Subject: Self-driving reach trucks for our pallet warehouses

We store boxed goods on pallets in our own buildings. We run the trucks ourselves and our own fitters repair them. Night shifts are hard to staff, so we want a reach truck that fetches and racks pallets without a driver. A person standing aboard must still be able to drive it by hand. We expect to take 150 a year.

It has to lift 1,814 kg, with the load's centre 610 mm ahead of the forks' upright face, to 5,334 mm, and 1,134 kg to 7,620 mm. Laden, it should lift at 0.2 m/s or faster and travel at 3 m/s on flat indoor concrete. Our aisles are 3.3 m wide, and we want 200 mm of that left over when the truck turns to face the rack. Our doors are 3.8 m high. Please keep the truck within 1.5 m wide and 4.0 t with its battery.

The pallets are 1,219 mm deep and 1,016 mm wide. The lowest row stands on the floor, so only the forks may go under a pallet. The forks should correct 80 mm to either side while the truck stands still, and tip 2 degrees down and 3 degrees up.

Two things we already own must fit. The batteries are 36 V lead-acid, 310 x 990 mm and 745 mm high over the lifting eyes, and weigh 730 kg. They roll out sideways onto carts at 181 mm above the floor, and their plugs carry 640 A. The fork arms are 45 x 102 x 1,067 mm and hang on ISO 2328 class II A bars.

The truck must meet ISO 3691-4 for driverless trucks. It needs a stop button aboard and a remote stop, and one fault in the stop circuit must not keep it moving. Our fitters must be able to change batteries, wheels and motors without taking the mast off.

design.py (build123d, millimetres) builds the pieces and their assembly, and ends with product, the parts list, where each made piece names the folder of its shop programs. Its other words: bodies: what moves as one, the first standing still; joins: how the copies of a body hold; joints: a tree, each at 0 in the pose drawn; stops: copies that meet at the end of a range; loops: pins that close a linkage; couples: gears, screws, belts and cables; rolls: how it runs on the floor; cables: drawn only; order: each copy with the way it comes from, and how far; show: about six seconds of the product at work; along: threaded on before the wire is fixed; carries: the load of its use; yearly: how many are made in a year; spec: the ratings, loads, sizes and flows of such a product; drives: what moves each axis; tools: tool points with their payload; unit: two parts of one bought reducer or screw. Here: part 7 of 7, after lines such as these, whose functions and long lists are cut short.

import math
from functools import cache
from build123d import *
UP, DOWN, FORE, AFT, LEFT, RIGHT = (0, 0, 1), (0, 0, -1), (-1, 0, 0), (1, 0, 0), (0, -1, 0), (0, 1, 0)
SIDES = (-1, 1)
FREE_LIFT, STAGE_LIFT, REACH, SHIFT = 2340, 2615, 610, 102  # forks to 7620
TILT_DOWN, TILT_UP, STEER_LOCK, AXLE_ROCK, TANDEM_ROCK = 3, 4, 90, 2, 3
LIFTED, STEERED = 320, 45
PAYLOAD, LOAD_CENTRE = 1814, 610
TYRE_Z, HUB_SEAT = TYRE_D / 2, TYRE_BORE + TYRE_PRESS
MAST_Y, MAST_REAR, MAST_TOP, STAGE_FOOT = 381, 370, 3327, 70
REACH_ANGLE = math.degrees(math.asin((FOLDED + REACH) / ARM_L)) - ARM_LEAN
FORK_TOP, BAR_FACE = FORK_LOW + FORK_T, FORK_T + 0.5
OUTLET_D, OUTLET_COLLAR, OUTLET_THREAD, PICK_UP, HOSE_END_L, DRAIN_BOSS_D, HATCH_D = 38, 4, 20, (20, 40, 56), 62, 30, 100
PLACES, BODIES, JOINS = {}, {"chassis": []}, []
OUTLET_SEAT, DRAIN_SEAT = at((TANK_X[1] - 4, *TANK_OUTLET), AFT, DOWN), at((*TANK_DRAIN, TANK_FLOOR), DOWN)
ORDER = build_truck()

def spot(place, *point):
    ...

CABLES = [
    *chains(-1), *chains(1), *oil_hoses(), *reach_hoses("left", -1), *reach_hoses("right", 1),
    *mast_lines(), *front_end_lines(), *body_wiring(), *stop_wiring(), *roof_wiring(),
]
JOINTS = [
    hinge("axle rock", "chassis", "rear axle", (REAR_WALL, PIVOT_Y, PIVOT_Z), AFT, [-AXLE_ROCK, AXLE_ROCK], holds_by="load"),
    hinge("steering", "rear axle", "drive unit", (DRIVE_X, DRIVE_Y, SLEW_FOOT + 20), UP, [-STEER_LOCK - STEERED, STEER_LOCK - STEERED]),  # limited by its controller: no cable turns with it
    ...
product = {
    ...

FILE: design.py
    "stops": [
        {"joint": "axle rock", "at": -AXLE_ROCK, "between": ["Axle front-1", "Axle stop-1"]},
        {"joint": "axle rock", "at": AXLE_ROCK, "between": ["Axle front-1", "Axle stop-2"]},
        *[{"joint": "main lift", "at": end, "between": ["Main ram-1", "Main barrel-1"]} for end in (0, STAGE_LIFT)],
        *[{"joint": "crosshead", "at": end, "between": ["Free ram-1", "Free barrel-1"]} for end in (-LIFTED / 2, (FREE_LIFT - LIFTED) / 2)],
        {"joint": "reach", "at": 0, "between": ["Frame upright-1", "Carriage side-1"]},
        *[{"joint": "sideshift", "at": side * SHIFT, "between": ["Shift rod-1", "Shift barrel-1"]} for side in SIDES],
    ],
    # Main lift and reach have two cylinders each, rated together; a cylinder's brake is its holding valve
    "drives": [
        {"joint": "traction", "by": ["Traction stator-1", "Traction rotor-1"], "rated": 300, "peak": 1050, "speed": 1000, "brake": True, "with": "steering"},
        {"joint": "steering", "by": ["Steering motor-1", "Steering shaft-1"], "rated": 250, "peak": 600, "speed": 60},
        {"joint": "main lift", "by": ["Main barrel-1", "Main ram-1"], "rated": 62000, "peak": 68000, "speed": 115, "brake": True},
        {"joint": "free lift", "by": ["Free barrel-1", "Free ram-1"], "rated": 31000, "peak": 38000, "speed": 230, "brake": True},
        {"joint": "reach", "by": ["Reach barrel-1", "Reach rod-1"], "rated": 4000, "peak": 4800, "speed": 11, "brake": True},
        {"joint": "tilt", "by": ["Tilt barrel-1", "Tilt rod-1"], "rated": 18500, "peak": 21500, "speed": 3, "brake": True},
        {"joint": "sideshift", "by": ["Shift barrel-1", "Shift rod-1"], "rated": 16000, "peak": 19000, "speed": 80, "brake": True},
    ],
    "tools": [{"on": "Fork bar-1", "at": (-LOAD_CENTRE, 0, FORK_TOP + LIFTED), "payload_kg": PAYLOAD}],
    "carries": [{"on": ["Fork-1", "Fork-2"], "newtons": 9.81 * PAYLOAD}],
    "rolls": {"along": FORE, "wheels": [[joint["name"], BODIES[joint["moves"]][0]] for joint in JOINTS if joint["name"].endswith(" wheel")]},
    "cables": CABLES,
    "order": ORDER,
    "show": [
        {"move": {"steering": -STEERED, "tilt": TILT_UP}, "seconds": 0.6},
        {"move": {"roll": 900, "traction": -math.degrees(900 / TYRE_Z)}, "seconds": 1.2},
        {"move": {"free lift": FREE_LIFT - LIFTED}, "seconds": 1.2},
        {"move": {"main lift": 0.55 * STAGE_LIFT}, "seconds": 1.2},
        {"move": {"sideshift": SHIFT, "tilt": 0}, "seconds": 0.5},
        {"move": {"reach": REACH_ANGLE}, "seconds": 1},
        {"move": {"reach": 0, "sideshift": 0}, "seconds": 0.8},
        {"move": {"main lift": 0}, "seconds": 0.8},
        {"move": {"free lift": 0}, "seconds": 0.8},
    ],
    "spec": {
        "size": [None, 1346, MAST_TOP],  # the head cameras stand a little higher
        "grams": 3230000,
        "volts": 36,
        "watts": 17000,
        "flows": [{"of": "hydraulic oil", "bar": 0.3, "in": spot(OUTLET_SEAT, OUTLET_D / 2 - 3, 0, -PICK_UP[1]), "out": spot(OUTLET_SEAT, 0, 0, OUTLET_COLLAR + HOSE_END_L - 3), "bore": 18}],  # the suction port
    },
}
